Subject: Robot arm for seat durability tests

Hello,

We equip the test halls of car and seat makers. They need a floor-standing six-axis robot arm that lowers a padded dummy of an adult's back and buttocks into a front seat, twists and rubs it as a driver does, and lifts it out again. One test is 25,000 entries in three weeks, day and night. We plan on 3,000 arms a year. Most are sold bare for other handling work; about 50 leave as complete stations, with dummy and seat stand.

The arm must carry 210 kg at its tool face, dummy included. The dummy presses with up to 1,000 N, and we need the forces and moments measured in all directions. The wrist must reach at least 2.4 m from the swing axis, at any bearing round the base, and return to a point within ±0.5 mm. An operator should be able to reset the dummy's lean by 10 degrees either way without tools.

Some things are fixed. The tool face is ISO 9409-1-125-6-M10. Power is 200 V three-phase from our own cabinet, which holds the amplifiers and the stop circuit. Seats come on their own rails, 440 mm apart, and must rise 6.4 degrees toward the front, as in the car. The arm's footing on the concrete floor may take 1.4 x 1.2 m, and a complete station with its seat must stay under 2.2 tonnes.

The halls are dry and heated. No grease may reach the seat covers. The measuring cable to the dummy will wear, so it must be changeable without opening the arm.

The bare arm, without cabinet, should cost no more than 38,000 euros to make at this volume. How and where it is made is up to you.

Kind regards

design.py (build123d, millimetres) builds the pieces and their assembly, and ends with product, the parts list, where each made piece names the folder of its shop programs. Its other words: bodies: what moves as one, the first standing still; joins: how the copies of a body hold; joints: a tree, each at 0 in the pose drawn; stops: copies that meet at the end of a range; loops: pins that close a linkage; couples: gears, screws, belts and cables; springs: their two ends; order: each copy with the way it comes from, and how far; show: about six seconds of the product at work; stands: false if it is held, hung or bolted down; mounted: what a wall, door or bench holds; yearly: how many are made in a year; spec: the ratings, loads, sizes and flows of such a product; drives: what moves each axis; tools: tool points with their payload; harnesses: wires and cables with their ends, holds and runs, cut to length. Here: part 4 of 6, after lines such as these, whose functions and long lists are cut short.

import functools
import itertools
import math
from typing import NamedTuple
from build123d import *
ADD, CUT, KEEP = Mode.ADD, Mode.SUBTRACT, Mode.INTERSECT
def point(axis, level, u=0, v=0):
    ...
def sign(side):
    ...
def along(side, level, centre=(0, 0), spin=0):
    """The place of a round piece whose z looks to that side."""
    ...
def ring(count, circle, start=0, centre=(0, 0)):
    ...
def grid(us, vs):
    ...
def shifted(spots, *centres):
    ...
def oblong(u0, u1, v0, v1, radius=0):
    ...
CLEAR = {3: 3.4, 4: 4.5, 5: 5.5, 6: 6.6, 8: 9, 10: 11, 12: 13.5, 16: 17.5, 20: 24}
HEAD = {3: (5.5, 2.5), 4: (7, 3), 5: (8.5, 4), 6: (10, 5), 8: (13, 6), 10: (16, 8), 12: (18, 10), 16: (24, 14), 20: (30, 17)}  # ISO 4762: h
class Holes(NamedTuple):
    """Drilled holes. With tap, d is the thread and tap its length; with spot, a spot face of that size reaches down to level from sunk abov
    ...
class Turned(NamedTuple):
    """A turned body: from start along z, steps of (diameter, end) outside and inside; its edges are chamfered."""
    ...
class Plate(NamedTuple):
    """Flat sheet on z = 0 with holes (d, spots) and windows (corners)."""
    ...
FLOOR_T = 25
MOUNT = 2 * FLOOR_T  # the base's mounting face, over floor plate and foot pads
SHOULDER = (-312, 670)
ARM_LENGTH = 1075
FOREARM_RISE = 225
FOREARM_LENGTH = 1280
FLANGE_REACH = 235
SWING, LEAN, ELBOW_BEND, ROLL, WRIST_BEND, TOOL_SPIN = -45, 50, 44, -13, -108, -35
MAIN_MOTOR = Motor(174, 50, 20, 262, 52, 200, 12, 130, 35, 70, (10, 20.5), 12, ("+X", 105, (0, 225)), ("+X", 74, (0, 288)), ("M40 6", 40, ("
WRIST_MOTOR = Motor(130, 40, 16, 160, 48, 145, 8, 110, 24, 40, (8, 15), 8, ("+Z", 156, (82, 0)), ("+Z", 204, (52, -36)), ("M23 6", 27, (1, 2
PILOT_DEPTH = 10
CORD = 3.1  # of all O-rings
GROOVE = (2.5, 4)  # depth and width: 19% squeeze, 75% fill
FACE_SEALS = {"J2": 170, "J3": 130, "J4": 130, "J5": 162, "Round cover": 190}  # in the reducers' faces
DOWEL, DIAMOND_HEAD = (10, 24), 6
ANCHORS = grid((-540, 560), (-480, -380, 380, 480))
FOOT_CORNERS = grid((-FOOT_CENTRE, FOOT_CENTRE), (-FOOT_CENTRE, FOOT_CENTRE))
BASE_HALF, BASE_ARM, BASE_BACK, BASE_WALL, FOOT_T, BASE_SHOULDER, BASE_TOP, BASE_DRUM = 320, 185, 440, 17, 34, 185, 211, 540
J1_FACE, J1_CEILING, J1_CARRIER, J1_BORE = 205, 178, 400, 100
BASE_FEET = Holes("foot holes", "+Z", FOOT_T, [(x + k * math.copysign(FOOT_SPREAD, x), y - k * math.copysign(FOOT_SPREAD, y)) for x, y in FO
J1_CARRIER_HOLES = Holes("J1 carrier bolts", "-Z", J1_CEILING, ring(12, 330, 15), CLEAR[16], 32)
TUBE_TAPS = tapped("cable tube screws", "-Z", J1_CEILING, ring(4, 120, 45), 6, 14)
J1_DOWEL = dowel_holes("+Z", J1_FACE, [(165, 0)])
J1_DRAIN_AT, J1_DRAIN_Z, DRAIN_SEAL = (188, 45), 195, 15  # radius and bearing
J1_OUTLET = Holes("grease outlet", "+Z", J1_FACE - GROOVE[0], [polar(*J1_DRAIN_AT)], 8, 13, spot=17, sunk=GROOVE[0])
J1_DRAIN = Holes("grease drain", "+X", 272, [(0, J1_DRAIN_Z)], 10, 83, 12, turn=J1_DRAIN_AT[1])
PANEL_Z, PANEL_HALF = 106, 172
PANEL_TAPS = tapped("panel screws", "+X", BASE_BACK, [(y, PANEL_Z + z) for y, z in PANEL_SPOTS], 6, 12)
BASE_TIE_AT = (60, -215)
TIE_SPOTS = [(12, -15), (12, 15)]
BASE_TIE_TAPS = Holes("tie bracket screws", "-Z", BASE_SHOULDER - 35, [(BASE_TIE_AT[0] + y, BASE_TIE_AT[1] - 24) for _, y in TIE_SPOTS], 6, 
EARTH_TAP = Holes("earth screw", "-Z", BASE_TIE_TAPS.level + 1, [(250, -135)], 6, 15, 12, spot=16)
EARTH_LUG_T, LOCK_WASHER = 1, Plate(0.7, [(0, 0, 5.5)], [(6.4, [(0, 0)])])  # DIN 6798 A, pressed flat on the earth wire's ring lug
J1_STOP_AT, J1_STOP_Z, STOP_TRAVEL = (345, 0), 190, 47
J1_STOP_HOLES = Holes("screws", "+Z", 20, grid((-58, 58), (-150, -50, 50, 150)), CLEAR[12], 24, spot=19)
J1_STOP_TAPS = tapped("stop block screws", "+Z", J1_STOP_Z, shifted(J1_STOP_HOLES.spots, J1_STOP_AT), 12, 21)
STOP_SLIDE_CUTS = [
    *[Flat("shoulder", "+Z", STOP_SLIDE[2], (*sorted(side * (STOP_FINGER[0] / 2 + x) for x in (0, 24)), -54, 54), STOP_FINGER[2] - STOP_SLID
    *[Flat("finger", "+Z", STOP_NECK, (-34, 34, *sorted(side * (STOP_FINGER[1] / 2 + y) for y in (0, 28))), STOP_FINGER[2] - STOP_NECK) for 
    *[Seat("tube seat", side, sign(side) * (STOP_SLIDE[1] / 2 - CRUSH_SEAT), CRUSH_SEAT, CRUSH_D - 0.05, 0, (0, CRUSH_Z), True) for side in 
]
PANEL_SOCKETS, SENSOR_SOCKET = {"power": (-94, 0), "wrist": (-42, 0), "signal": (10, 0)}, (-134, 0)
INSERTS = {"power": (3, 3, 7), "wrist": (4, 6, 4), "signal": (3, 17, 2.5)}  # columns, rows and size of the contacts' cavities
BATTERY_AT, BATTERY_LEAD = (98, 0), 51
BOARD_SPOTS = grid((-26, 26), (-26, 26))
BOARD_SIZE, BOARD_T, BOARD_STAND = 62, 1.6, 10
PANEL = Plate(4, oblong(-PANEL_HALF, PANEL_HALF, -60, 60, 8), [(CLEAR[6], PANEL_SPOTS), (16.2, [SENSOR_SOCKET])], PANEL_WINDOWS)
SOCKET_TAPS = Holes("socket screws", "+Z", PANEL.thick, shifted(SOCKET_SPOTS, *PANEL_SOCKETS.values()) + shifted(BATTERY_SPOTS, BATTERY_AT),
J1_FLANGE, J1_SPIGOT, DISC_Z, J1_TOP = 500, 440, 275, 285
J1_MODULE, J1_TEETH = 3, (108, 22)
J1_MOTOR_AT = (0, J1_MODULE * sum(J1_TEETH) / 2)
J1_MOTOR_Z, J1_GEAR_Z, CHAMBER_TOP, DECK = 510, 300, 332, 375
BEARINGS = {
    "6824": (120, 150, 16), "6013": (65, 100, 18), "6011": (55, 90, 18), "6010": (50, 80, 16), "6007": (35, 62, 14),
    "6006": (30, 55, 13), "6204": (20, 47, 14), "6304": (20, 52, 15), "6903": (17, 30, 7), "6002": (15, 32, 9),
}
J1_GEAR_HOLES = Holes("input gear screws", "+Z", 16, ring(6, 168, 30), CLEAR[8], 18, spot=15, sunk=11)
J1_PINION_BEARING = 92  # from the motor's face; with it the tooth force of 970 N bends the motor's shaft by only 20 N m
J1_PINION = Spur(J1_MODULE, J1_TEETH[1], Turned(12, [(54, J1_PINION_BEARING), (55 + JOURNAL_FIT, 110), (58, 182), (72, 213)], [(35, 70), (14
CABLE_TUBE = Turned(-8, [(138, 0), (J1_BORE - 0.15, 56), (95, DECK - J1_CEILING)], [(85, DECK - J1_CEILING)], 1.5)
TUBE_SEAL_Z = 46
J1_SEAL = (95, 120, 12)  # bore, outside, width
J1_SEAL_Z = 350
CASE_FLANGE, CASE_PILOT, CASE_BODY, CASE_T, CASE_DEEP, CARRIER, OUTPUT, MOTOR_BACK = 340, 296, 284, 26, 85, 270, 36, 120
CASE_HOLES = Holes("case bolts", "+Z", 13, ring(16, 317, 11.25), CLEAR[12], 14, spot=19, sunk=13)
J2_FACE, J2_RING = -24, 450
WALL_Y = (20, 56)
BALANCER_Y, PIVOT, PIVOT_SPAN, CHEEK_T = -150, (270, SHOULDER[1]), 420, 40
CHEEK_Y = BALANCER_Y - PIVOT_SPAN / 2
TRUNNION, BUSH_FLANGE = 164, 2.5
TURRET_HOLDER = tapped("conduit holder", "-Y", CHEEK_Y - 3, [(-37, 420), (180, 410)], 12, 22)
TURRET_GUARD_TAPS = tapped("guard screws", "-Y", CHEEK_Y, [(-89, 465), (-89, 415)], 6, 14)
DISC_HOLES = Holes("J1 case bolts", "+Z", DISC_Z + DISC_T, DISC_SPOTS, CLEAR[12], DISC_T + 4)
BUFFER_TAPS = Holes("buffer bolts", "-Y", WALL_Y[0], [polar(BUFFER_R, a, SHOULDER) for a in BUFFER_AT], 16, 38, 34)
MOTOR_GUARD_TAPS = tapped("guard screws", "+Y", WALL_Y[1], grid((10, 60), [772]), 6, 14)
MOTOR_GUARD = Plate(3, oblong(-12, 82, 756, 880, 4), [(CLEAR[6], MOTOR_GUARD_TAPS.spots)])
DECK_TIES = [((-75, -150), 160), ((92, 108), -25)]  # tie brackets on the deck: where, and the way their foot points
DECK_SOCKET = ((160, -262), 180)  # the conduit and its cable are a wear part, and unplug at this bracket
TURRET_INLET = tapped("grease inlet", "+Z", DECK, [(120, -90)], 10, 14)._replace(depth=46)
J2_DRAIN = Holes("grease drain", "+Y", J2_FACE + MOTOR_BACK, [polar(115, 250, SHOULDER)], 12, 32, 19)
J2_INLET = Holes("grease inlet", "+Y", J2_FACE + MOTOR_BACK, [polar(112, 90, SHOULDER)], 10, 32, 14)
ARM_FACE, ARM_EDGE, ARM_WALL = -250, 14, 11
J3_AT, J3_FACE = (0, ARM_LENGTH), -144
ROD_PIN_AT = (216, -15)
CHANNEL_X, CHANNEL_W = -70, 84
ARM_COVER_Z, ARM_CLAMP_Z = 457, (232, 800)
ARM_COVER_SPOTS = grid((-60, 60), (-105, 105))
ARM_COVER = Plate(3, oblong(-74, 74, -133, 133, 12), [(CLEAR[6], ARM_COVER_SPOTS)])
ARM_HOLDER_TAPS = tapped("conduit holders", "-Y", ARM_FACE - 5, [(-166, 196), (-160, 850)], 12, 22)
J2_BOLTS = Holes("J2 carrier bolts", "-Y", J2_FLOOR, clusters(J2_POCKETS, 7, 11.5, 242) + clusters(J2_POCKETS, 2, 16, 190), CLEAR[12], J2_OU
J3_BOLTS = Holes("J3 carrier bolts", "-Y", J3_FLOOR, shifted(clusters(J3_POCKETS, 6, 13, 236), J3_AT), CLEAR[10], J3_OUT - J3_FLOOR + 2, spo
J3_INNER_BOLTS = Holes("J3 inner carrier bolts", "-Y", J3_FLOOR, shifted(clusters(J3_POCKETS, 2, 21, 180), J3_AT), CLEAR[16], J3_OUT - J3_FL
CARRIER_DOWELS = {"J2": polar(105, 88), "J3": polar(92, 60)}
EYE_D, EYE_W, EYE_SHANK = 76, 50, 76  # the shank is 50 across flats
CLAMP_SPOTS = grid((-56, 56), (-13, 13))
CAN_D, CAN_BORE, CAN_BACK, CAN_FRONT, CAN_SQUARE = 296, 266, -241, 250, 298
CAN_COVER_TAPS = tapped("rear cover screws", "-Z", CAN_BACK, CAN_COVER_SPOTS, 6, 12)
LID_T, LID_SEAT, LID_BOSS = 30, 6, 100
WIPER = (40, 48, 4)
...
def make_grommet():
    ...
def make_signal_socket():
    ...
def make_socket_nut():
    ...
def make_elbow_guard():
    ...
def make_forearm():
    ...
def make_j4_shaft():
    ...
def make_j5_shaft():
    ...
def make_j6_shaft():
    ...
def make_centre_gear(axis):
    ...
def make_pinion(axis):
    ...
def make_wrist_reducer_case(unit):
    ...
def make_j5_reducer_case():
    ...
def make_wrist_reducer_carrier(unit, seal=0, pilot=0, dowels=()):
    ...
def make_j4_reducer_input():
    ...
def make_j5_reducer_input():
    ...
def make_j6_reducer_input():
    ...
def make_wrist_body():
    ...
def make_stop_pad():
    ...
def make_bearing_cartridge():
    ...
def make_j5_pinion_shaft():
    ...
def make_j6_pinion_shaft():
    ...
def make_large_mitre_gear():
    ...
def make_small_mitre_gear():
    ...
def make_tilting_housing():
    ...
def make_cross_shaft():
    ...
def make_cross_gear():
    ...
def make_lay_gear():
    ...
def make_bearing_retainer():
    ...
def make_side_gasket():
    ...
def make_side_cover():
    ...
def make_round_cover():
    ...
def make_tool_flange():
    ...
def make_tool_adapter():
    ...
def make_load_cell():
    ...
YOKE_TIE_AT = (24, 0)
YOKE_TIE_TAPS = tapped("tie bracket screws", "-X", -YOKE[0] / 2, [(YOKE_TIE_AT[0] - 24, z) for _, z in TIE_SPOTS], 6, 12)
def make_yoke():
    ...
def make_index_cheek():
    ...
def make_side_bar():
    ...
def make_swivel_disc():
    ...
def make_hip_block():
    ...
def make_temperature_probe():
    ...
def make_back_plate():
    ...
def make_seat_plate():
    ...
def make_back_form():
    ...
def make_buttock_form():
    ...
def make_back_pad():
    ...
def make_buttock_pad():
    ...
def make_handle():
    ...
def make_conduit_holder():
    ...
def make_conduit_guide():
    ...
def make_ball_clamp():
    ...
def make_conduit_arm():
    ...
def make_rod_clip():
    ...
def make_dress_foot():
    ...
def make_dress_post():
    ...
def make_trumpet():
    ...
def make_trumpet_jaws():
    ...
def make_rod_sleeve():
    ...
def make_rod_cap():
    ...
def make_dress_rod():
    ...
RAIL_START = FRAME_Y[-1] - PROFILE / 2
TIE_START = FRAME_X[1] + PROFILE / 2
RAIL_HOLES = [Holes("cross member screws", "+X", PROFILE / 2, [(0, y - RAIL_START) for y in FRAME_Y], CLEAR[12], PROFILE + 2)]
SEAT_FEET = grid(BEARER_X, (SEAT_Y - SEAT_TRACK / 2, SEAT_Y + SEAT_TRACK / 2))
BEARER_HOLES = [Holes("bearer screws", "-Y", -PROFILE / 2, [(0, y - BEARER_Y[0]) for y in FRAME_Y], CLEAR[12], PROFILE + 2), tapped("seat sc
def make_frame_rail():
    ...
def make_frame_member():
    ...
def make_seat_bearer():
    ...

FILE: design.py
def make_frame_foot():
    with BuildPart() as foot:
        pad(belt([(0, 0, 50), (FOOT_EAR, 0, 32)]), "Z", 0, FOOT_PLATE_T)
        drum(84, "Z", FOOT_PLATE_T, 18, taper=55, rounds=(0, 4))
        pad(ring(6, 34), "Z", 18, FRAME_LIFT)
        drum(12, "Z", FRAME_LIFT, FRAME_LIFT + FOOT_STUD)
        drum(13, "Z", 0, FOOT_PLATE_T, (FOOT_EAR, 0), CUT)
    return foot.part


def make_seat_wedge():
    return plate(WEDGE, WEDGE_HOLES, WEDGE_TAPS)


def make_car_seat():
    """The seat under test, with its back let down."""
    (front, high), (back, low) = WEDGE.corners[4:6]
    slope = lambda x, rise=0: (x, FRAME_TOP + rise + low + (x - back) * (high - low) / (front - back))
    outside = (SEAT_TRACK + WEDGE.thick) / 2
    with BuildPart() as seat:
        pad([(-2040, 310, 35), (-1500, 380, 35), (-1410, 430, 45), (-1440, 545, 60), (-1700, 520, 300), (-2040, 440, 35)], "Y", SEAT_Y - 190, SEAT_Y + 190, rounds=(20, 20))
        pad([(-2130, 330, 35), (-1990, 440, 35), (-2130, 660, 200), (-2620, 880, 45), (-2680, 780, 45), (-2230, 570, 100)], "Y", SEAT_Y - 185, SEAT_Y + 185, rounds=(20, 20))
        for seam in ((-1545, 535), (-1880, 477), (-2300, 736), (-2490, 821)):
            drum(10, "Y", SEAT_Y - 165, SEAT_Y + 165, seam, CUT)
        drum(18, "Y", SEAT_Y - 220, SEAT_Y + 220, slope(-1425, 18))  # the slide's release bar
        for side in (1, -1):
            across = lambda a, b: (SEAT_Y + side * a, SEAT_Y + side * b)
            pad([(-2030, 300, 45), (-1520, 385, 45), (-1425, 440, 45), (-1470, 545, 70), (-1680, 580, 250), (-2030, 450, 45)], "Y", *across(160, 255), rounds=(38, 38))
            pad([(-2140, 320, 45), (-1960, 440, 60), (-2010, 660, 200), (-2260, 790, 400), (-2560, 900, 70), (-2640, 790, 45), (-2400, 670, 200), (-2210, 590, 100)], "Y", *across(155, 260), rounds=(40, 40))
            pad([(-2000, 225, 25), (-1840, 290, 25), (-1790, 420, 25), (-1900, 420, 60), (-2050, 530, 70), (-2110, 400, 70)], "Y", *across(245, 280), rounds=(0, 12))
            drum(110, "Y", *across(270, 286), (-2025, 425), rounds=(0, 4))  # recliner cap
            pad([slope(-1500, 30), slope(-1482, 30), (-1432, 440), (-1450, 440)], "Y", *across(214, 226))  # front strut
            pad([slope(-1960), slope(-1400), slope(-1400, 35), slope(-1960, 35)], "Y", *across(198, 242))
            for x, z in WEDGE_TAPS.spots:
                pad(oblong(x - 14, x + 14, slope(x, 10)[1], 420), "Y", *across(208, 232))
                pad(oblong(x - 14, x + 14, FRAME_TOP + z - 12, slope(x, 10)[1]), "Y", *across(outside, outside + SEAT_LUG_T))
                drum(CLEAR[8], "Y", *across(outside, outside + SEAT_LUG_T), (x, FRAME_TOP + z), CUT)
        pad([(-1850, 380, 5), (-1810, 370, 5), (-1770, 520, 8), (-1830, 535, 8)], "Y", SEAT_Y - 290, SEAT_Y - 262)  # belt buckle
    return seat.part


# ---------------------------------------------------------------- standard parts
@functools.cache
def make_screw(d, length):
    head, key = HEAD[d]
    with BuildPart() as screw:
        spin([(0, -length), (d / 2 - 0.5, -length), (d / 2, 0.5 - length), (d / 2, 0), (head / 2, 0), (head / 2, 0.9 * d), (head / 2 - 0.09 * d, d), (0, d)])
        pad(ring(6, key / math.cos(math.radians(30))), "Z", 0.45 * d, d, CUT)
    return screw.part


def hexagon_stud(d, length, flats, high, tip=()):
    with BuildPart() as piece:
        pad(ring(6, flats / math.cos(math.radians(30))), "Z", 0, high)
        drum(d, "Z", -length, 0)
        if tip:
            drum(tip[0], "Z", high, high + tip[1], rounds=(0, 2))
    return piece.part


def make_drain_bolt():
    return hexagon_stud(12, 16, 18, 7.5)


def make_grease_nipple():
    return hexagon_stud(10, 8, 12, 6, (6.5, 10))


def make_floor_anchor():
    return hexagon_stud(24.9, FLOOR_T, 36, 21, (24, 14))


def make_frame_anchor():
    return hexagon_stud(12.9, FOOT_PLATE_T, 18, 11, (12, 8))


def make_taper_plug():
    with BuildPart() as plug:
        spin(Turned(-9, [(10, -1)]).corners)
        pad(ring(6, 5.8), "Z", -5, 0, CUT)
    return plug.part


def make_set_screw(d, length):
    with BuildPart() as screw:
        spin(Turned(-length, [(d, 0)]).corners)
        pad(ring(6, 0.58 * d), "Z", -0.5 * d, 0, CUT)
    return screw.part


def make_grease_plug():
    with BuildPart() as plug:
        spin(Turned(-7, [(10, 0), (14, 3)]).corners)
        pad(ring(6, 5.8), "Z", -2, 3, CUT)
    return plug.part


@functools.cache
def make_bearing_ring(size, outer):
    bore, outside, width = BEARINGS[size]
    race = bore + 0.32 * (outside - bore)
    with BuildPart() as piece:
        drum(outside if outer else race, "Z", 0, width, bore=race + 0.1 if outer else bore)
        with Locations((0, 0, width / 2)):
            Torus(race / 2, 0.07 * width + 0.05 * outer, mode=CUT if outer else ADD)
    return piece.part


@functools.cache
def make_o_ring(seat):
    with BuildPart() as o_ring:
        Torus(seat / 2 - GROOVE[0] + CORD / 2, CORD / 2)
    return o_ring.part


@functools.cache
def make_key(width, length):
    with BuildPart() as key:
        with BuildSketch(Plane.YZ):
            SlotOverall(length, width, rotation=90)
        extrude(amount=width)
    return key.part


def make_needle_bearing(bore, outside, width):
    return turned(Turned(0, [(outside, width)], [(bore + 0.03, width)], 0.3))


def make_shim(bore, outside):
    return plate(Plate(SHIM, [(0, 0, outside / 2)], [(bore + 0.1, [(0, 0)])]))


def make_circlip():
    with BuildPart() as clip:
        drum(24.5, "Z", 0.05, 1.25, bore=CLIP_GROOVE[0])
        pad(oblong(-14, 0, -1, 1), "Z", 0, 2, CUT)
    return clip.part


def make_dowel(d, length):
    return turned(Turned(0, [(d, length)]))


def make_diamond_pin():
    """Its head bears only on two lands at +y and -y, so it sets the angle of a carrier or tool and leaves the centring to the spigot."""
    d, shank = DOWEL[0], DOWEL[1] / 2
    with BuildPart() as pin:
        add(turned(Turned(0, [(d + 0.03, shank - 0.5), (d - 2, shank + 0.5), (d - 0.01, shank + DIAMOND_HEAD)], edge=0.3)))  # press fit, neck, head
        for side in (1, -1):
            pad([(side * 0.1 * d, -d / 2), (side * d, -d / 2), (side * d, d / 2), (side * 0.1 * d, d / 2), (side * 0.38 * d, 0)], "Z", shank, shank + DIAMOND_HEAD, CUT)
    return pin.part


def make_lock_washer():
    return plate(LOCK_WASHER)


def make_washer(d, outside=0):
    return plate(Plate(WASHER_T, [(0, 0, outside / 2 or d)], [(d + 0.4, [(0, 0)])]))


# ---------------------------------------------------------------- where the links stand
FLOOR = Rot(0, 0, -SWING)
BASE = FLOOR * Pos(0, 0, MOUNT)
PANEL_AT = BASE * along("+X", BASE_BACK, (0, PANEL_Z))
BOARD_AT = PANEL_AT * along("-Z", -BOARD_STAND, BATTERY_AT)
J1_STOP = BASE * Pos(*J1_STOP_AT, J1_STOP_TAPS.level)
STOP_SLIDE_AT = J1_STOP * Pos(0, STOP_TRAVEL, 0)
TUBE_AT = BASE * Pos(0, 0, J1_CEILING)
TURRET = Pos(0, 0, MOUNT)
ARM = TURRET * Location(point("Y", 0, *SHOULDER), (0, -LEAN, 0))
ELBOW = ARM * Location((0, 0, ARM_LENGTH), (0, ELBOW_BEND, 0))
FOREARM = ELBOW * along("-X", GEARBOX_X[0], FOREARM_AT, 90)
WRIST = ELBOW * Location((-FOREARM_LENGTH, 0, FOREARM_RISE), (ROLL, 0, 0))
TILT = WRIST * Rot(0, WRIST_BEND + 90, 0)
FLANGE = TILT * along("-Z", -FLANGE_REACH, spin=TOOL_SPIN)
CELL = FLANGE * Pos(0, 0, ADAPTER.end)
YOKE_AT = FLANGE * Pos(0, 0, YOKE_Z)
DUMMY = FLANGE * Rot(180, 0, 0) * Rot(0, DUMMY_LEAN, 0)
HIP_PLACE = DUMMY * Pos(point("Y", 0, *HIP_AT))
BACK = HIP_PLACE * along("+X", HIP_DEEP / 2)
BOTTOM = HIP_PLACE * along("-Z", -HIP / 2)
BACK_PAD_AT, SEAT_PAD_AT = BACK * Pos(0, 0, PAD_PLATE_T), BOTTOM * along("+Z", PAD_PLATE_T, spin=-90)
JUNCTION = ELBOW * along("-X", JUNCTION_BOX[0][0], (0, JUNCTION_Z))

PIN_PLACE, PIVOT_PLACE = ARM * Pos(point("Y", BALANCER_Y, *ROD_PIN_AT)), TURRET * Pos(point("Y", BALANCER_Y, *PIVOT))
PULL = PIN_PLACE.position - PIVOT_PLACE.position
BALANCER = Plane(PIVOT_PLACE.position, Vector(0, 1, 0).cross(PULL), PULL).location
LID = BALANCER * Pos(0, 0, CAN_FRONT)
GUIDE_AT = LID * Pos(0, 0, LID_T)
EYE = BALANCER * Pos(0, 0, PULL.length)
SPRING_Z = [SEAT_Z + step for _, step in SPRING_SEAT.outside[:3]]
SPRING_FITTED = round(CAN_FRONT + LID_SEAT - PULL.length - SPRING_Z[0], 2)


def in_mesh(bearing, spin, teeth, other):
    """How a gear of other teeth is turned, that lies at a bearing from one turned by spin."""
    return bearing + 180 + ((bearing - spin) * teeth + 180) / other


J2_UNIT, J3_UNIT = TURRET * along("-Y", J2_FACE, SHOULDER), ELBOW * along("-Y", J3_FACE)
J2_CARRIER, J3_CARRIER = ARM * along("-Y", J2_FACE), ARM * along("-Y", J3_FACE, J3_AT)
J4_UNIT, J5_UNIT, J6_UNIT = FOREARM * Pos(0, 0, TUBE_LENGTH), TILT * along("-Y", J5_FACE), TILT * along("-Z", J6_FACE)
J5_CARRIER, ROUND_COVER_AT = WRIST * along("-Y", J5_FACE), TILT * along("+Y", J5_FACE + J5_REDUCER.thick)
CARRIER_PINS = [(J2_CARRIER, OUTPUT, CARRIER_DOWELS["J2"]), (J3_CARRIER, OUTPUT, CARRIER_DOWELS["J3"]), (J5_CARRIER, J5_REDUCER.output, J5_DOWELS.spots[0])]
MAIN_MOTORS = [TURRET * along("+Z", J1_MOTOR_Z, J1_MOTOR_AT, 90), TURRET * along("+Y", J2_FACE + MOTOR_BACK, SHOULDER, -90), ELBOW * along("+Y", J3_FACE + MOTOR_BACK)]
MAIN_ROTORS = [TURRET * along("-Z", J1_MOTOR_Z, J1_MOTOR_AT, in_mesh(90, 0, *J1_TEETH)), J2_UNIT * Pos(0, 0, -MOTOR_BACK), J3_UNIT * Pos(0, 0, -MOTOR_BACK)]
WRIST_MOTORS = [ELBOW * along("+X", GEARBOX_X[1], at, WRIST_MOTOR_SPIN[j]) for j, at in WRIST_MOTOR_AT.items()]
WRIST_ROTORS = {j: ELBOW * along("-X", GEARBOX_X[1], WRIST_MOTOR_AT[j], in_mesh(angle, ROLL, g, p)) for j, (g, p, angle, _) in WRIST_STAGES.items()}
CROSS_SPIN = 180 / SMALL_MITRE[1]
LAY_SPIN = in_mesh(-90, CROSS_SPIN + WRIST_BEND + 90, *SIDE_TEETH)
CROSS_SHAFTS = [WRIST * along("-Y", 0, spin=CROSS_SPIN), TILT * along("-Y", 0, LAY_AT, LAY_SPIN)]
J5_INPUT, J6_INPUT = WRIST * along("+Y", 0, spin=180 / LARGE_MITRE[1]), TILT * along("-Z", LAY_AT[1], spin=LAY_SPIN + CROSS_SPIN)
SIDE_COVER_AT = TILT * along("-Y", CASE_Y[0] - GASKET_SQUEEZED)
NECK = WRIST * along("+X", 0)
TIE_REACH = TIE_BRACKET.legs[0] + BEND_RADIUS + TIE_BRACKET.thick
# A tie bracket's place: on the ground, at the outer face of its upright.
TIES = [
    BASE * along("-Z", BASE_TIE_TAPS.level, BASE_TIE_AT, 90),
    *[TURRET * along("+Z", DECK, at, turn + 180) for at, turn in DECK_TIES],
    YOKE_AT * along("-X", YOKE_TIE_TAPS.level, YOKE_TIE_AT),
]
TURRET_GUARD_AT, ELBOW_GUARD_AT = TURRET * along("-Y", CHEEK_Y, (TURRET_GUARD_X, 400), 90), ELBOW * along("+Z", ELBOW_GUARD_Z, (ELBOW_GUARD_X, -118), -90)

CLAMP_HALF = CLAMP_SPOTS[-1][0] + CABLE_CLAMP.holes[0][1]
ARM_GUIDES = [ARM * along("-Y", ARM_HOLDER_TAPS.level - HOLDER_STAND, spot, 90) for spot in ARM_HOLDER_TAPS.spots]
SIGNAL_SOCKETS = [JUNCTION * Pos(*JUNCTION_SOCKET), PANEL_AT * Pos(*SENSOR_SOCKET)]
SOCKET_BRACKET_AT = TURRET * along("+Z", DECK, DECK_SOCKET[0], DECK_SOCKET[1] + 180)
DRESS_SOCKET, DRESS_NUT = (SOCKET_BRACKET_AT * along("+X", -thick, (0, SOCKET_HEIGHT)) for thick in (PANEL.thick, SOCKET_BRACKET.thick))
DRESS = ELBOW * Pos(0, 0, ROD_Z)
ROD_SLOPE = math.degrees(math.atan2(DRESS_ROD[2][2], DRESS_ROD[1][0] - DRESS_ROD[2][0]))
ROD_ENDS = [DRESS * along(side, x, centre) for side, (x, *centre) in (("+X", DRESS_ROD[0]), ("-X", DRESS_ROD[-1]))]
ROD_CLIPS = [DRESS * Location(DRESS_ROD[1], (0, ROD_SLOPE, 0)) * Pos(ROD_CLIP_X[0] - DRESS_ROD[1][0], 0, 0), DRESS * Pos(ROD_CLIP_X[1], *ROD_CRANK) * Rot(CLIP_ROLL, 0, 0)]
BALL_CLAMPS = [clip * along("+Z", CLIP_TAP.level + BALL_STAND, spin=turn) for clip, turn in zip(ROD_CLIPS, BALL_TURNS)]
TRUMPET_PLACE = ELBOW * along("-Y", TRUMPET_Y, TRUMPET_AT)
INDEX_CHEEKS, SWIVEL_BUSHES, SWIVELS, BAR_INSIDES = ([YOKE_AT * along(side, sign(side) * y, spin=90 + 90 * sign(side)) for side in ("+Y", "-Y")] for y in (YOKE[1] / 2, BAR_SPAN / 2 + BAR_T, SWIVEL_FACE, BAR_SPAN / 2))
BARS = [YOKE_AT * along("-Y", y) for y in (BAR_SPAN / 2 + BAR_T, -BAR_SPAN / 2)]
CONDUIT_ARM_AT = BARS[1] * along("-Z", 0, (0, CONDUIT_ARM_Y))
HOLDERS = [
    TURRET * along("-Y", TURRET_HOLDER.level - HOLDER_STAND, TURRET_HOLDER.spots[1]),
    TURRET * along("-Y", TURRET_HOLDER.level - HOLDER_STAND, TURRET_HOLDER.spots[0], -8),
    CONDUIT_ARM_AT * along("+Z", CONDUIT_ARM.thick + HOLDER_STAND, CONDUIT_ARM_TAP.spots[0], -END_TURN),
]
HANDLE_AT, PROBE_AT = BARS[0] * HANDLE_TAP.places[0] * Pos(0, 0, HANDLE_STAND), HIP_PLACE * PROBE_TAP.places[0]
PIVOT_PINS = [TURRET * along("+Y", CHEEK_Y, PIVOT), TURRET * along("-Y", CHEEK_Y + PIVOT_SPAN, PIVOT), ARM * along("+Y", ARM_FACE - 5, ROD_PIN_AT)]
RAILS = [FLOOR * along("+Y", RAIL_START, (x, FRAME_LIFT + PROFILE / 2), turn) for x, turn in zip(FRAME_X, (0, 180))]
BEARERS = [FLOOR * along("+Y", BEARER_Y[0], (x, FRAME_TOP - PROFILE / 2)) for x in BEARER_X]
FEET = [FLOOR * along("+Z", 0, spot, -105) for spot in FRAME_FEET]
WEDGES = [FLOOR * along("-Y", y + WEDGE.thick / 2, (0, FRAME_TOP)) for _, y in SEAT_FEET[:2]]
WEDGE_SCREWS = [WEDGE_TAPS, WEDGE_TAPS._replace(side="-Z", level=0)]


def on_forearm_axis(x):
    return ELBOW * along("-X", x, FOREARM_AT, ROLL)


def into(place, holes, piece, lift=0):
    """A copy of piece in each hole, lifted by what it clamps."""
    return [place * mouth * Pos(0, 0, lift) * piece for mouth in holes.places]


def face_seal(axis, place, face):
    return place * Pos(0, 0, face - GROOVE[0] + CORD / 2) * make_o_ring(FACE_SEALS[axis])


def cross_seal(room):
    size, side, z = CROSS_SEALS[room]
    return CROSS_SHAFTS[0] * along(side, z) * make_oil_seal(*size)


def key_in(place, key):
    return place * Pos(key.floor, 0, key.z) * make_key(key.width, key.length)


GEARS = {j: on_forearm_axis(stage[3]) for j, stage in WRIST_STAGES.items()}
LARGE_MITRES, SMALL_MITRES = (NECK, J5_INPUT), (NECK, *CROSS_SHAFTS, J6_INPUT)
BEARING_PLACES = {
    "6824": [TURRET * Pos(0, 0, z) for z in (J1_TOP - 17, CHAMBER_TOP)],
    "6013": [FOREARM * Pos(0, 0, -12)],
    "6011": [MAIN_ROTORS[0] * Pos(0, 0, J1_PINION_BEARING)],
    "6010": [GEARS["J4"]],
    "6006": [GEARS["J5"]],
    "6007": [NECK * Pos(0, 0, CARTRIDGE.start), NECK * Pos(0, 0, CARTRIDGE.inside[1][1])],
    "6204": [shaft * Pos(0, 0, INNER_BEARING) for shaft in CROSS_SHAFTS],
    "6304": [shaft * Pos(0, 0, OUTER_BEARING) for shaft in CROSS_SHAFTS],
    "6002": [GEARS["J6"] * Pos(0, 0, CENTRE_GEARS["J6"].blank.start)],
    "6903": [NECK * Pos(0, 0, PINION_SHAFTS["J5"][0].inside[1][1])],
}


def rings(size, outer):
    return [place * make_bearing_ring(size, outer) for place in BEARING_PLACES[size]]


if __name__ == "__main__":
    foot_pad, crush_tube, spacer, tie_bracket, clamp = make_foot_pad(), make_crush_tube(), make_board_spacer(), make_tie_bracket(), make_cable_clamp()
    main_motor, main_rotor, main_encoder = make_motor(MAIN_MOTOR), make_rotor(MAIN_MOTOR), make_encoder(MAIN_MOTOR)
    wrist_motor, wrist_rotor, wrist_encoder = make_motor(WRIST_MOTOR), make_rotor(WRIST_MOTOR), make_encoder(WRIST_MOTOR)
    reducer_case, reducer_input, large_mitre, small_mitre = make_arm_reducer_case(), make_arm_reducer_input(), make_large_mitre_gear(), make_small_mitre_gear()
    bush, trunnion_pin, cross_shaft, retainer, stop_pad = make_pivot_bush(), make_trunnion_pin(), make_cross_shaft(), make_bearing_retainer(), make_stop_pad()
    circlip, holder, rod_clip, side_bar, swivel = make_circlip(), make_conduit_holder(), make_rod_clip(), make_side_bar(), make_swivel_disc()
    rail, member, bearer, drain, nipple, plug = make_frame_rail(), make_frame_member(), make_seat_bearer(), make_drain_bolt(), make_grease_nipple(), make_grease_plug()
    signal_socket, socket_nut, guide, ball_clamp, rod_cap = make_signal_socket(), make_socket_nut(), make_conduit_guide(), make_ball_clamp(), make_rod_cap()
    dowel, taper_plug, j4_seal, small_shim, large_shim = make_dowel(*DOWEL), make_taper_plug(), make_oil_seal(*SHAFT_SEALS["J4"]), make_shim(15, 22), make_shim(35, 45)
    frame_foot, frame_anchor, wedge, index_cheek, diamond_pin = make_frame_foot(), make_frame_anchor(), make_seat_wedge(), make_index_cheek(), make_diamond_pin()
    assembly = Compound(children=[
        FLOOR * make_floor_plate(),  # Floor plate-1
        *into(FLOOR, Holes("anchors", "+Z", FLOOR_T, ANCHORS, 25, FLOOR_T), make_floor_anchor()),  # Floor anchor
        *[FLOOR * along("+Z", FLOOR_T, (x, y), 0 if x * y > 0 else 90) * foot_pad for x, y in FOOT_CORNERS],  # Foot pad
        BASE * make_base(),  # Base-1
        *into(BASE, BASE_FEET, make_screw(20, 55)),  # Base bolt
        PANEL_AT * make_connector_panel(),  # Connector panel-1
        *into(BASE, PANEL_TAPS, make_screw(6, 12), PANEL.thick),  # Panel screw
        PANEL_AT * Pos(*PANEL_SOCKETS["power"], PANEL.thick) * make_panel_socket(*INSERTS["power"]),  # Main power socket-1
        PANEL_AT * Pos(*PANEL_SOCKETS["wrist"], PANEL.thick) * make_panel_socket(*INSERTS["wrist"]),  # Wrist power socket-1
        PANEL_AT * Pos(*PANEL_SOCKETS["signal"], PANEL.thick) * make_panel_socket(*INSERTS["signal"]),  # Encoder socket-1
        PANEL_AT * Pos(*BATTERY_AT, PANEL.thick) * make_battery_box(),  # Battery box-1
        *into(PANEL_AT, SOCKET_TAPS, make_screw(4, 8), 4),  # Socket screw
        *[BOARD_AT * Pos(*at, -BOARD_STAND) * spacer for at in BOARD_SPOTS],  # Board spacer
        BOARD_AT * make_battery_board(),  # Battery board-1
        *[BOARD_AT * Pos(*at, BOARD_T) * make_screw(3, 6) for at in BOARD_SPOTS],  # Board screw
        J1_STOP * make_stop_block(),  # Stop block-1
        STOP_SLIDE_AT * make_stop_slide(),  # Stop slide-1
        *[STOP_SLIDE_AT * along(seat.side, seat.level, seat.centre) * crush_tube for seat in STOP_SLIDE_CUTS[-2:]],  # Crush tube
        *into(BASE, J1_STOP_TAPS, make_screw(12, 40), J1_STOP_HOLES.level),  # Stop block screw
        *into(BASE, EARTH_TAP, make_lock_washer(), EARTH_LUG_T),  # Earth lock washer
        *into(BASE, EARTH_TAP, make_screw(6, 12), EARTH_LUG_T + LOCK_WASHER.thick),  # Earth screw
        TUBE_AT * make_cable_tube(),  # Cable tube-1
        TUBE_AT * Pos(0, 0, TUBE_SEAL_Z) * make_o_ring(J1_BORE),  # Tube O-ring-1
        *[TUBE_AT * along(side, z) * make_edge_bush() for side, z in (("-Z", CABLE_TUBE.start), ("+Z", CABLE_TUBE.end))],  # Edge bush
        *into(BASE, TUBE_TAPS, make_screw(6, 20), -CABLE_TUBE.start),  # Cable tube screw
        *[tie * Pos(-TIE_REACH, 0, 0) * tie_bracket for tie in TIES],  # Tie bracket
        SOCKET_BRACKET_AT * Pos(-TIE_REACH, 0, 0) * make_socket_bracket(),  # Socket bracket-1
        *[tie * Pos(x - TIE_REACH, y, TIE_BRACKET.thick) * make_screw(6, 12) for tie in (*TIES, SOCKET_BRACKET_AT) for x, y in TIE_SPOTS],  # Tie bracket screw
        BASE * make_j1_reducer_carrier(),  # J1 reducer carrier-1
        TURRET * make_j1_reducer_case(),  # J1 reducer case-1
        TURRET * make_j1_reducer_input(),  # J1 reducer input-1
        TURRET * Pos(0, 0, DISC_Z + 5) * make_o_ring(J1_SPIGOT),  # J1 O-ring-1
        *into(BASE, J1_CARRIER_HOLES, make_screw(16, 50)),  # J1 carrier bolt
        *into(BASE, J1_OUTLET, make_o_ring(DRAIN_SEAL), CORD / 2),  # Drain O-ring
        TURRET * Pos(0, 0, J1_GEAR_Z) * make_j1_centre_gear(),  # J1 centre gear-1
        *into(TURRET * Pos(0, 0, J1_GEAR_Z), J1_GEAR_HOLES, make_screw(8, 25)),  # Centre gear screw
        *rings("6824", False),  # Bearing 6824 inner
        *rings("6824", True),  # Bearing 6824 outer
        TURRET * Pos(0, 0, J1_SEAL_Z) * make_oil_seal(*J1_SEAL),  # Oil seal-1
        TURRET * make_turret(),  # Turret-1
        *into(TURRET, DISC_HOLES, make_screw(12, 45)),  # J1 case bolt
        TURRET_GUARD_AT * make_turret_guard(),  # Turret guard-1
        *into(TURRET, TURRET_GUARD_TAPS, make_screw(6, 12), TURRET_GUARD.thick),  # Guard screw
        *into(TURRET, BUFFER_TAPS, make_stop_buffer()),  # Stop buffer
        *into(TURRET, BUFFER_TAPS, make_screw(16, 70), 44),  # Buffer bolt
        *[place * main_motor for place in MAIN_MOTORS],  # Main motor
        *[place * main_rotor for place in MAIN_ROTORS],  # Main rotor
        *[place * main_encoder for place in MAIN_MOTORS],  # Main encoder
        *[place * Pos(0, 0, -PILOT_DEPTH / 2) * make_o_ring(MAIN_MOTOR.pilot) for place in MAIN_MOTORS],  # Main motor O-ring
        *[screw for place in MAIN_MOTORS for screw in into(place, motor_holes(MAIN_MOTOR), make_screw(12, 35))],  # Main motor screw
        MAIN_ROTORS[0] * make_j1_pinion(),  # J1 pinion-1
        MAIN_ROTORS[0] * Pos(0, 0, J1_PINION.blank.inside[1][1]) * make_screw(12, 150),  # J1 draw bolt-1
        *rings("6011", False),  # Bearing 6011 inner
        *rings("6011", True),  # Bearing 6011 outer
        J2_UNIT * reducer_case,  # J2 reducer case-1
        J2_CARRIER * make_j2_reducer_carrier(),  # J2 reducer carrier-1
        MAIN_ROTORS[1] * reducer_input,  # J2 reducer input-1
        J3_UNIT * reducer_case,  # J3 reducer case-1
        J3_CARRIER * make_j3_reducer_carrier(),  # J3 reducer carrier-1
        MAIN_ROTORS[2] * reducer_input,  # J3 reducer input-1
        *[place * Pos(0, 0, INPUT_GEAR.inside[1][1]) * make_screw(12, 80) for place in MAIN_ROTORS[1:]],  # Input draw bolt
        *[place * Pos(0, 0, -7) * make_o_ring(CASE_PILOT) for place in (J2_UNIT, J3_UNIT)],  # Case O-ring
        face_seal("J2", J2_UNIT, OUTPUT),  # J2 face O-ring-1
        face_seal("J3", J3_UNIT, OUTPUT),  # J3 face O-ring-1
        *[bolt for place in (J2_UNIT, J3_UNIT) for bolt in into(place, CASE_HOLES, make_screw(12, 35))],  # Case bolt
        ARM * make_lower_arm(),  # Lower arm-1
        *into(ARM, J2_BOLTS, make_screw(12, 75)),  # J2 carrier bolt
        *into(ARM, J3_BOLTS, make_screw(10, 60)),  # J3 carrier bolt
        *into(ARM, J3_INNER_BOLTS, make_screw(16, 60)),  # J3 inner bolt
        ARM * along("-Y", ARM_FACE, (CHANNEL_X, ARM_COVER_Z)) * make_arm_cover(),  # Arm cover-1
        *[ARM * along("-Y", ARM_FACE - ARM_COVER.thick, at) * make_screw(6, 12) for at in shifted(ARM_COVER_SPOTS, (CHANNEL_X, ARM_COVER_Z))],  # Arm cover screw
        *[ARM * along("-Y", ARM_FACE, (CHANNEL_X - CLAMP_HALF, z)) * clamp for z in ARM_CLAMP_Z],  # Cable clamp
        *[ARM * along("-Y", ARM_FACE - CABLE_CLAMP.thick, at) * make_screw(6, 12) for at in shifted(CLAMP_SPOTS, *grid([CHANNEL_X], ARM_CLAMP_Z))],  # Clamp screw
        BALANCER * make_balancer_housing(),  # Balancer housing-1
        LID * make_balancer_plate(),  # Balancer plate-1
        *into(LID, LID_HOLES, make_screw(12, 40)),  # Balancer bolt
        GUIDE_AT * make_rod_guide(),  # Rod guide-1
        GUIDE_AT * Pos(0, 0, GUIDE.end - WIPER[2]) * make_rod_wiper(),  # Rod wiper-1
        *into(LID, GUIDE_TAPS, make_screw(6, 16), GUIDE.end),  # Guide screw
        BALANCER * along("-Z", CAN_BACK) * make_balancer_cover(),  # Balancer cover-1
        *into(BALANCER, CAN_COVER_TAPS, make_screw(6, 12), CAN_COVER.thick),  # Balancer cover screw
        EYE * make_rod_eye(),  # Rod eye-1
        EYE * make_balancer_rod(),  # Balancer rod-1
        *into(EYE, EYE_LOCK, make_set_screw(EYE_LOCK.d, EYE_LOCK_SCREW), EYE_LOCK_SCREW + (EYE_TAP.d - EYE_W) / 2),  # Eye lock screw
        EYE * Pos(0, 0, SEAT_Z) * make_spring_seat(),  # Spring seat-1
        EYE * along("-Z", SEAT_Z) * make_rod_nut(),  # Rod nut-1
        EYE * Pos(0, 0, SPRING_Z[0]) * make_outer_spring(),  # Outer spring-1
        EYE * Pos(0, 0, SPRING_Z[1]) * make_middle_spring(),  # Middle spring-1
        EYE * Pos(0, 0, SPRING_Z[2]) * make_inner_spring(),  # Inner spring-1
        *[place * along(side, -sign(side) * y) * bush for place, y in ((BALANCER, TRUNNION), (EYE, EYE_W / 2)) for side in ("+Y", "-Y")],  # Pivot bush
        *[place * trunnion_pin for place in PIVOT_PINS[:2]],  # Trunnion pin
        PIVOT_PINS[2] * make_rod_pin(),  # Rod pin-1
        *[screw for place in PIVOT_PINS for screw in into(place, PIN_HOLES, make_screw(6, 14))],  # Pin screw
        ELBOW * make_elbow_housing(),  # Elbow housing-1
        ELBOW * along("+Y", JUNCTION_Y[0], GROMMET_AT) * make_grommet(),  # Grommet-1
        JUNCTION * make_junction_plate(),  # Junction plate-1
        *[place * signal_socket for place in (*SIGNAL_SOCKETS, DRESS_SOCKET)],  # Signal socket
        *[place * socket_nut for place in (*SIGNAL_SOCKETS, DRESS_NUT)],  # Socket nut
        *into(ELBOW, ELBOW_JIG_HOLES[0], make_screw(6, 12), JUNCTION_PLATE.thick),  # Junction screw
        ELBOW_GUARD_AT * make_elbow_guard(),  # Elbow guard-1
        *into(ELBOW, ELBOW_JIG_HOLES[2], make_screw(6, 12), ELBOW_GUARD.thick),  # Guard screw
        TURRET * along("-Y", WALL_Y[1] + MOTOR_GUARD.thick) * make_motor_guard(),  # Motor guard-1
        *into(TURRET, MOTOR_GUARD_TAPS, make_screw(6, 12), MOTOR_GUARD.thick),  # Guard screw
        J3_UNIT * make_ring_plate(),  # Ring plate-1
        *into(ELBOW, RING_PLATE_TAPS, make_screw(10, 16), RING_PLATE.thick),  # Ring plate screw
        *[copy for place, holes in ((TURRET, J2_DRAIN), (ELBOW, J3_DRAIN), (ELBOW, GEARBOX_DRAINS)) for copy in into(place, holes, drain)],  # Drain bolt
        *[copy for place, holes in ((TURRET, TURRET_INLET), (TURRET, J2_INLET), (ELBOW, J3_INLET), (ELBOW, GEARBOX_INLET), (GUIDE_AT, GUIDE_NIPPLE)) for copy in into(place, holes, nipple)],  # Grease nipple
        *[place * wrist_motor for place in WRIST_MOTORS],  # Wrist motor
        *[place * wrist_rotor for place in WRIST_ROTORS.values()],  # Wrist rotor
        *[place * wrist_encoder for place in WRIST_MOTORS],  # Wrist encoder
        *[place * Pos(0, 0, -PILOT_DEPTH / 2) * make_o_ring(WRIST_MOTOR.pilot) for place in WRIST_MOTORS],  # Wrist motor O-ring
        *into(ELBOW, WRIST_MOTOR_TAPS, make_screw(8, 25), WRIST_MOTOR.flange),  # Wrist motor screw
        WRIST_ROTORS["J4"] * make_pinion("J4"),  # J4 pinion-1
        WRIST_ROTORS["J5"] * make_pinion("J5"),  # J5 pinion-1
        WRIST_ROTORS["J6"] * make_pinion("J6"),  # J6 pinion-1

        WRIST_ROTORS["J4"] * Pos(0, 0, PINIONS["J4"].blank.inside[1][1]) * make_screw(8, 75),  # J4 draw bolt-1
        WRIST_ROTORS["J5"] * Pos(0, 0, PINIONS["J5"].blank.inside[1][1]) * make_screw(8, 40),  # J5 draw bolt-1
        WRIST_ROTORS["J6"] * Pos(0, 0, PINIONS["J6"].blank.inside[1][1]) * make_screw(8, 25),  # J6 draw bolt-1
        GEARS["J4"] * make_centre_gear("J4"),  # J4 centre gear-1
        GEARS["J5"] * make_centre_gear("J5"),  # J5 centre gear-1
        GEARS["J6"] * make_centre_gear("J6"),  # J6 centre gear-1
        on_forearm_axis(SHAFTS["J4"].back) * make_j4_shaft(),  # J4 shaft-1
        on_forearm_axis(SHAFTS["J5"].back) * make_j5_shaft(),  # J5 shaft-1
        on_forearm_axis(SHAFTS["J6"].back) * make_j6_shaft(),  # J6 shaft-1
        *[key_in(on_forearm_axis(shaft.back), key) for shaft in SHAFTS.values() for key in shaft.keys],  # Shaft key
        *[key_in(place, LARGE_MITRE_KEY) for place in LARGE_MITRES],  # Key 6
        *[key_in(place, SMALL_MITRE_KEY) for place in SMALL_MITRES],  # Key 5
        *[key_in(place, CROSS_KEYS[1]) for place in CROSS_SHAFTS],  # Gear key
        *[FOREARM * along(side, z) * j4_seal for side, z in (("+Z", GEARBOX_SEAL_Z), ("-Z", FOREARM_WEB[1]))],  # J4 shaft seal
        GEARS["J4"] * Pos(0, 0, CENTRE_GEARS["J4"].blank.inside[1][1]) * make_oil_seal(*SHAFT_SEALS["J5"]),  # J5 shaft seal-1
        GEARS["J5"] * Pos(0, 0, CENTRE_GEARS["J5"].blank.inside[1][1]) * make_oil_seal(*SHAFT_SEALS["J6"]),  # J6 shaft seal-1
        *rings("6013", False),  # Bearing 6013 inner
        *rings("6013", True),  # Bearing 6013 outer
        *rings("6006", False),  # Bearing 6006 inner
        *rings("6006", True),  # Bearing 6006 outer
        *rings("6010", False),  # Bearing 6010 inner
        *rings("6010", True),  # Bearing 6010 outer
        *rings("6007", False),  # Bearing 6007 inner
        *rings("6007", True),  # Bearing 6007 outer
        *rings("6204", False),  # Bearing 6204 inner
        *rings("6204", True),  # Bearing 6204 outer
        *rings("6304", False),  # Bearing 6304 inner
        *rings("6304", True),  # Bearing 6304 outer
        cross_seal("Mitre room"),  # Mitre room seal-1
        cross_seal("Side case"),  # Side case seal-1
        *rings("6002", False),  # Bearing 6002 inner
        *rings("6002", True),  # Bearing 6002 outer
        *rings("6903", False),  # Bearing 6903 inner
        *rings("6903", True),  # Bearing 6903 outer
        NECK * Pos(0, 0, PINION_NOSE) * make_needle_bearing(*NEEDLE_BEARING),  # Needle bearing-1
        NECK * Pos(0, 0, SMALL_MITRE_SEAT) * make_needle_bearing(*THRUST_BEARING),  # Thrust bearing-1
        FOREARM * make_forearm(),  # Forearm-1
        FOREARM * Pos(0, 0, FOREARM_SEAL_Z) * make_o_ring(FOREARM_PILOT),  # Forearm O-ring-1
        *into(FOREARM, FOREARM_HOLES, make_screw(12, 40)),  # Forearm bolt
        J4_UNIT * make_wrist_reducer_case(J4_REDUCER),  # J4 reducer case-1
        on_forearm_axis(J4_FACE) * make_wrist_reducer_carrier(J4_REDUCER, FACE_SEALS["J4"]),  # J4 reducer carrier-1
        face_seal("J4", J4_UNIT, J4_REDUCER.output),  # J4 face O-ring-1
        on_forearm_axis(J4_FACE) * make_j4_reducer_input(),  # J4 reducer input-1
        J4_UNIT * Pos(0, 0, -PILOT_DEPTH / 2) * make_o_ring(J4_REDUCER.pilot),  # J4 O-ring-1
        *into(J4_UNIT, J4_REDUCER.case_holes, make_screw(10, 30)),  # J4 case bolt
        WRIST * make_wrist_body(),  # Wrist body-1
        *into(WRIST, J4_CARRIER_HOLES, make_screw(10, 60)),  # J4 carrier bolt
        *[WRIST * along(side, sign(side) * NOTCH_Z, (NOTCH_X, 0)) * stop_pad for side in ("+Z", "-Z")],  # Stop pad
        NECK * make_bearing_cartridge(),  # Bearing cartridge-1
        *into(NECK, CARTRIDGE_HOLES, make_screw(6, 20)),  # Cartridge screw
        NECK * make_j5_pinion_shaft(),  # J5 pinion shaft-1
        NECK * make_j6_pinion_shaft(),  # J6 pinion shaft-1
        *[place * large_mitre for place in LARGE_MITRES],  # Large mitre gear
        *[place * small_mitre for place in SMALL_MITRES],  # Small mitre gear
        *[place * Pos(0, 0, LARGE_MITRE_SEAT - SHIM) * large_shim for place in LARGE_MITRES],  # Large shim
        *[place * Pos(0, 0, SMALL_MITRE_SEAT - SHIM) * small_shim for place in SMALL_MITRES],  # Small shim
        J5_UNIT * make_j5_reducer_case(),  # J5 reducer case-1
        J5_CARRIER * make_wrist_reducer_carrier(J5_REDUCER, FACE_SEALS["J5"], dowels=J5_DOWELS.spots),  # J5 reducer carrier-1
        face_seal("J5", J5_UNIT, J5_REDUCER.output),  # J5 face O-ring-1
        J5_INPUT * make_j5_reducer_input(),  # J5 reducer input-1
        J5_UNIT * Pos(0, 0, 8) * make_o_ring(J5_REDUCER.pilot),  # J5 O-ring-1
        *into(J5_CARRIER, J5_CARRIER_HOLES, make_screw(8, 65)),  # J5 carrier bolt
        *into(J5_UNIT, J5_REDUCER.case_holes, make_screw(8, 25)),  # J5 case bolt
        TILT * make_tilting_housing(),  # Tilting housing-1
        ROUND_COVER_AT * make_round_cover(),  # Round cover-1
        face_seal("Round cover", ROUND_COVER_AT, 0),  # Round cover face O-ring-1
        *into(ROUND_COVER_AT, ROUND_COVER_HOLES, make_washer(8)),  # Round cover washer
        *into(ROUND_COVER_AT, ROUND_COVER_HOLES, make_screw(8, 35), WASHER_T),  # Round cover screw
        *[place * cross_shaft for place in CROSS_SHAFTS],  # Cross shaft
        CROSS_SHAFTS[0] * make_cross_gear(),  # Cross gear-1
        CROSS_SHAFTS[1] * make_lay_gear(),  # Lay gear-1
        *[place * Pos(0, 0, CLIP_GROOVE[1]) * circlip for place in CROSS_SHAFTS],  # Circlip
        *[TILT * along("-Y", SIDE_FLOOR, at) * retainer for at in ((0, 0), LAY_AT)],  # Bearing retainer
        *into(TILT, TILT_HOLES[2], make_screw(4, 10), RETAINER.thick),  # Retainer screw
        TILT * along("-Y", CASE_Y[0]) * make_side_gasket(),  # Side gasket-1
        SIDE_COVER_AT * make_side_cover(),  # Side cover-1
        *into(TILT, TILT_HOLES[1], make_screw(6, 20), GASKET_SQUEEZED + SIDE_COVER.thick),  # Side cover screw
        *into(SIDE_COVER_AT, SIDE_PLUGS, plug) + into(ROUND_COVER_AT, ROUND_COVER_PLUG, plug),  # Grease plug
        *[copy for place, ports in ((ELBOW, [GEARBOX_PLUGS]), (FOREARM, FOREARM_PORTS), (WRIST, WRIST_PORTS), (TILT, TILT_PORTS), (BASE, [J1_DRAIN])) for port in ports for copy in into(place, port, taper_plug)],  # Taper plug
        J6_UNIT * make_wrist_reducer_case(J6_REDUCER),  # J6 reducer case-1
        TILT * along("-Z", J6_FACE, spin=TOOL_SPIN) * make_wrist_reducer_carrier(J6_REDUCER, pilot=TOOL_FLANGE.inside[0][0]),  # J6 reducer carrier-1
        J6_INPUT * make_j6_reducer_input(),  # J6 reducer input-1
        J6_INPUT * along("-Z", SMALL_MITRE[4]) * make_washer(6, MITRE_WASHER),  # Mitre washer-1
        J6_INPUT * along("-Z", SMALL_MITRE[4] - WASHER_T) * make_screw(6, 12),  # Mitre screw-1
        J6_UNIT * Pos(0, 0, -PILOT_DEPTH / 2) * make_o_ring(J6_REDUCER.pilot),  # J6 O-ring-1
        *into(J6_UNIT, J6_REDUCER.case_holes, make_screw(8, 30)),  # J6 case bolt
        FLANGE * make_tool_flange(),  # Tool flange-1
        *into(FLANGE, FLANGE_HOLES, make_screw(8, 30)),  # J6 carrier bolt
        *into(FLANGE, ADAPTER_HOLES, make_screw(10, 30)),  # Flange bolt
        *[place * along("-Z", face + DOWEL[1] / 2, (u, v), math.degrees(math.atan2(v, u))) * diamond_pin for place, face, (u, v) in CARRIER_PINS],  # Diamond pin
        *into(BASE, J1_DOWEL, diamond_pin, -DOWEL[1] / 2),  # Diamond pin
        *into(FLANGE, FLANGE_DOWEL, Rot(0, 0, FLANGE_PIN_ANGLE) * diamond_pin, 0.5 - DOWEL[1] / 2),  # Diamond pin
        FLANGE * make_tool_adapter(),  # Tool adapter-1
        CELL * make_load_cell(),  # Load cell-1
        *into(CELL, CELL_HOLES, make_screw(8, 30)),  # Load cell screw
        YOKE_AT * make_yoke(),  # Yoke-1
        *into(YOKE_AT, YOKE_HOLES, make_screw(10, 75)),  # Yoke bolt
        *[place * index_cheek for place in INDEX_CHEEKS],  # Index cheek
        *[bolt for place in INDEX_CHEEKS for bolt in into(place, INDEX_BOLTS, make_screw(12, 35))],  # Cheek bolt
        *[place * side_bar for place in BARS],  # Side bar
        *[place * Rot(180, 0, 0) * bush for place in SWIVEL_BUSHES],  # Pivot bush
        *[place * Pos(0, SWIVEL_STOP, -DOWEL[1] / 2) * dowel for place in BAR_INSIDES],  # Dowel
        *[place * swivel for place in SWIVELS],  # Swivel disc
        *[place * Pos(0, 0, SWIVEL.inside[0][1]) * make_screw(16, 110) for place in SWIVELS],  # Swivel bolt
        HANDLE_AT * make_handle(),  # Handle-1
        HANDLE_AT * along("+Y", -CROSS_PIN[1] / 2, HANDLE_HOLE.spots[0]) * make_dowel(*CROSS_PIN),  # Cross pin-1
        HIP_PLACE * make_hip_block(),  # Hip block-1
        *[bolt for holes in HIP_TAPS for bolt in into(HIP_PLACE, holes, make_screw(12, 40), BAR_T)],  # Hip bolt
        PROBE_AT * make_temperature_probe(),  # Temperature probe-1
        BACK * make_back_plate(),  # Back plate-1
        BOTTOM * make_seat_plate(),  # Seat plate-1
        *[screw for holes in (HIP_BACK_HOLES, HIP_SEAT_HOLES) for screw in into(HIP_PLACE, holes, make_screw(10, 90))],  # Plate screw
        BACK_PAD_AT * make_back_form(),  # Back form-1
        SEAT_PAD_AT * make_buttock_form(),  # Buttock form-1
        *[screw for place, form in ((BACK_PAD_AT, BACK_FORM), (SEAT_PAD_AT, SEAT_FORM)) for screw in into(place, form.taps, make_screw(8, 25), PAD_PLATE_T)],  # Form screw
        BACK_PAD_AT * make_back_pad(),  # Back pad-1
        SEAT_PAD_AT * make_buttock_pad(),  # Buttock pad-1
        ELBOW * Pos(0, 0, DRESS_Z) * make_dress_foot(),  # Dress foot-1
        *into(ELBOW, ELBOW_JIG_HOLES[1], make_screw(10, 20), DRESS_T),  # Dress screw
        TRUMPET_PLACE * Pos(0, 0, -DRESS_T) * make_dress_post(),  # Dress post-1
        TRUMPET_PLACE * make_trumpet(),  # Trumpet-1
        TRUMPET_PLACE * make_trumpet_jaws(),  # Trumpet jaws-1
        *into(TRUMPET_PLACE, TRUMPET_HOLES, make_washer(6)),  # Trumpet washer
        *into(TRUMPET_PLACE, TRUMPET_HOLES, make_screw(6, 25), WASHER_T),  # Trumpet screw
        DRESS * make_rod_sleeve(),  # Rod sleeve-1
        DRESS * make_dress_rod(),  # Dress rod-1
        *[place * rod_cap for place in ROD_ENDS],  # Rod cap
        *into(DRESS, SLEEVE_TAPS, make_screw(8, LOCK_SCREW), LOCK_SCREW - SLEEVE_D / 2 - math.sqrt((DRESS_ROD_D / 2 - DRESS_ROD_WALL) ** 2 - 3.5**2)),  # Lock screw
        *[place * rod_clip for place in ROD_CLIPS],  # Rod clip
        *[place * holder for place in HOLDERS],  # Conduit holder
        CONDUIT_ARM_AT * make_conduit_arm(),  # Conduit arm-1
        *[CONDUIT_ARM_AT * Pos(*spot, CONDUIT_ARM.thick) * make_screw(10, 30) for spot in CONDUIT_ARM_SPOTS],  # Conduit arm screw
        *[place * guide for place in ARM_GUIDES],  # Conduit guide
        *[place * ball_clamp for place in BALL_CLAMPS],  # Ball clamp
        *[place * rail for place in RAILS],  # Frame rail
        *[FLOOR * along("+X", TIE_START, (y, FRAME_LIFT + PROFILE / 2)) * member for y in FRAME_Y],  # Frame member
        *[place * bearer for place in BEARERS],  # Seat bearer
        *[screw for places, holes in ((RAILS, RAIL_HOLES), (BEARERS, BEARER_HOLES)) for place in places for screw in into(place, holes[0], make_screw(12, 120))],  # Frame screw
        FLOOR * make_car_seat(),  # Car seat-1
        *[place * wedge for place in WEDGES],  # Seat wedge
        *[screw for place in WEDGES for screw in into(place, WEDGE_HOLES, make_screw(10, 30))],  # Seat screw
        *[screw for place, holes in zip(WEDGES, WEDGE_SCREWS) for screw in into(place, holes, make_screw(8, 20), SEAT_LUG_T)],  # Seat rail screw
        *[place * frame_foot for place in FEET],  # Frame foot
        *[place * Pos(FOOT_EAR, 0, FOOT_PLATE_T) * frame_anchor for place in FEET],  # Frame anchor
    ])


# ---------------------------------------------------------------- product
YELLOW, BLACK, STEEL, OXIDE = "#e6c619 paint", "#26272a paint", "steel", "blackened steel"
IRON, DUCTILE, MILD, SHEET, GEAR_STEEL, SHAFT_STEEL, C45, ALU = "cast iron", "ductile iron", "mild steel S235", "steel DC01", "case-hardening steel 16MnCr5", "alloy steel 42CrMo4", "steel C45", "aluminium 6061-T6"
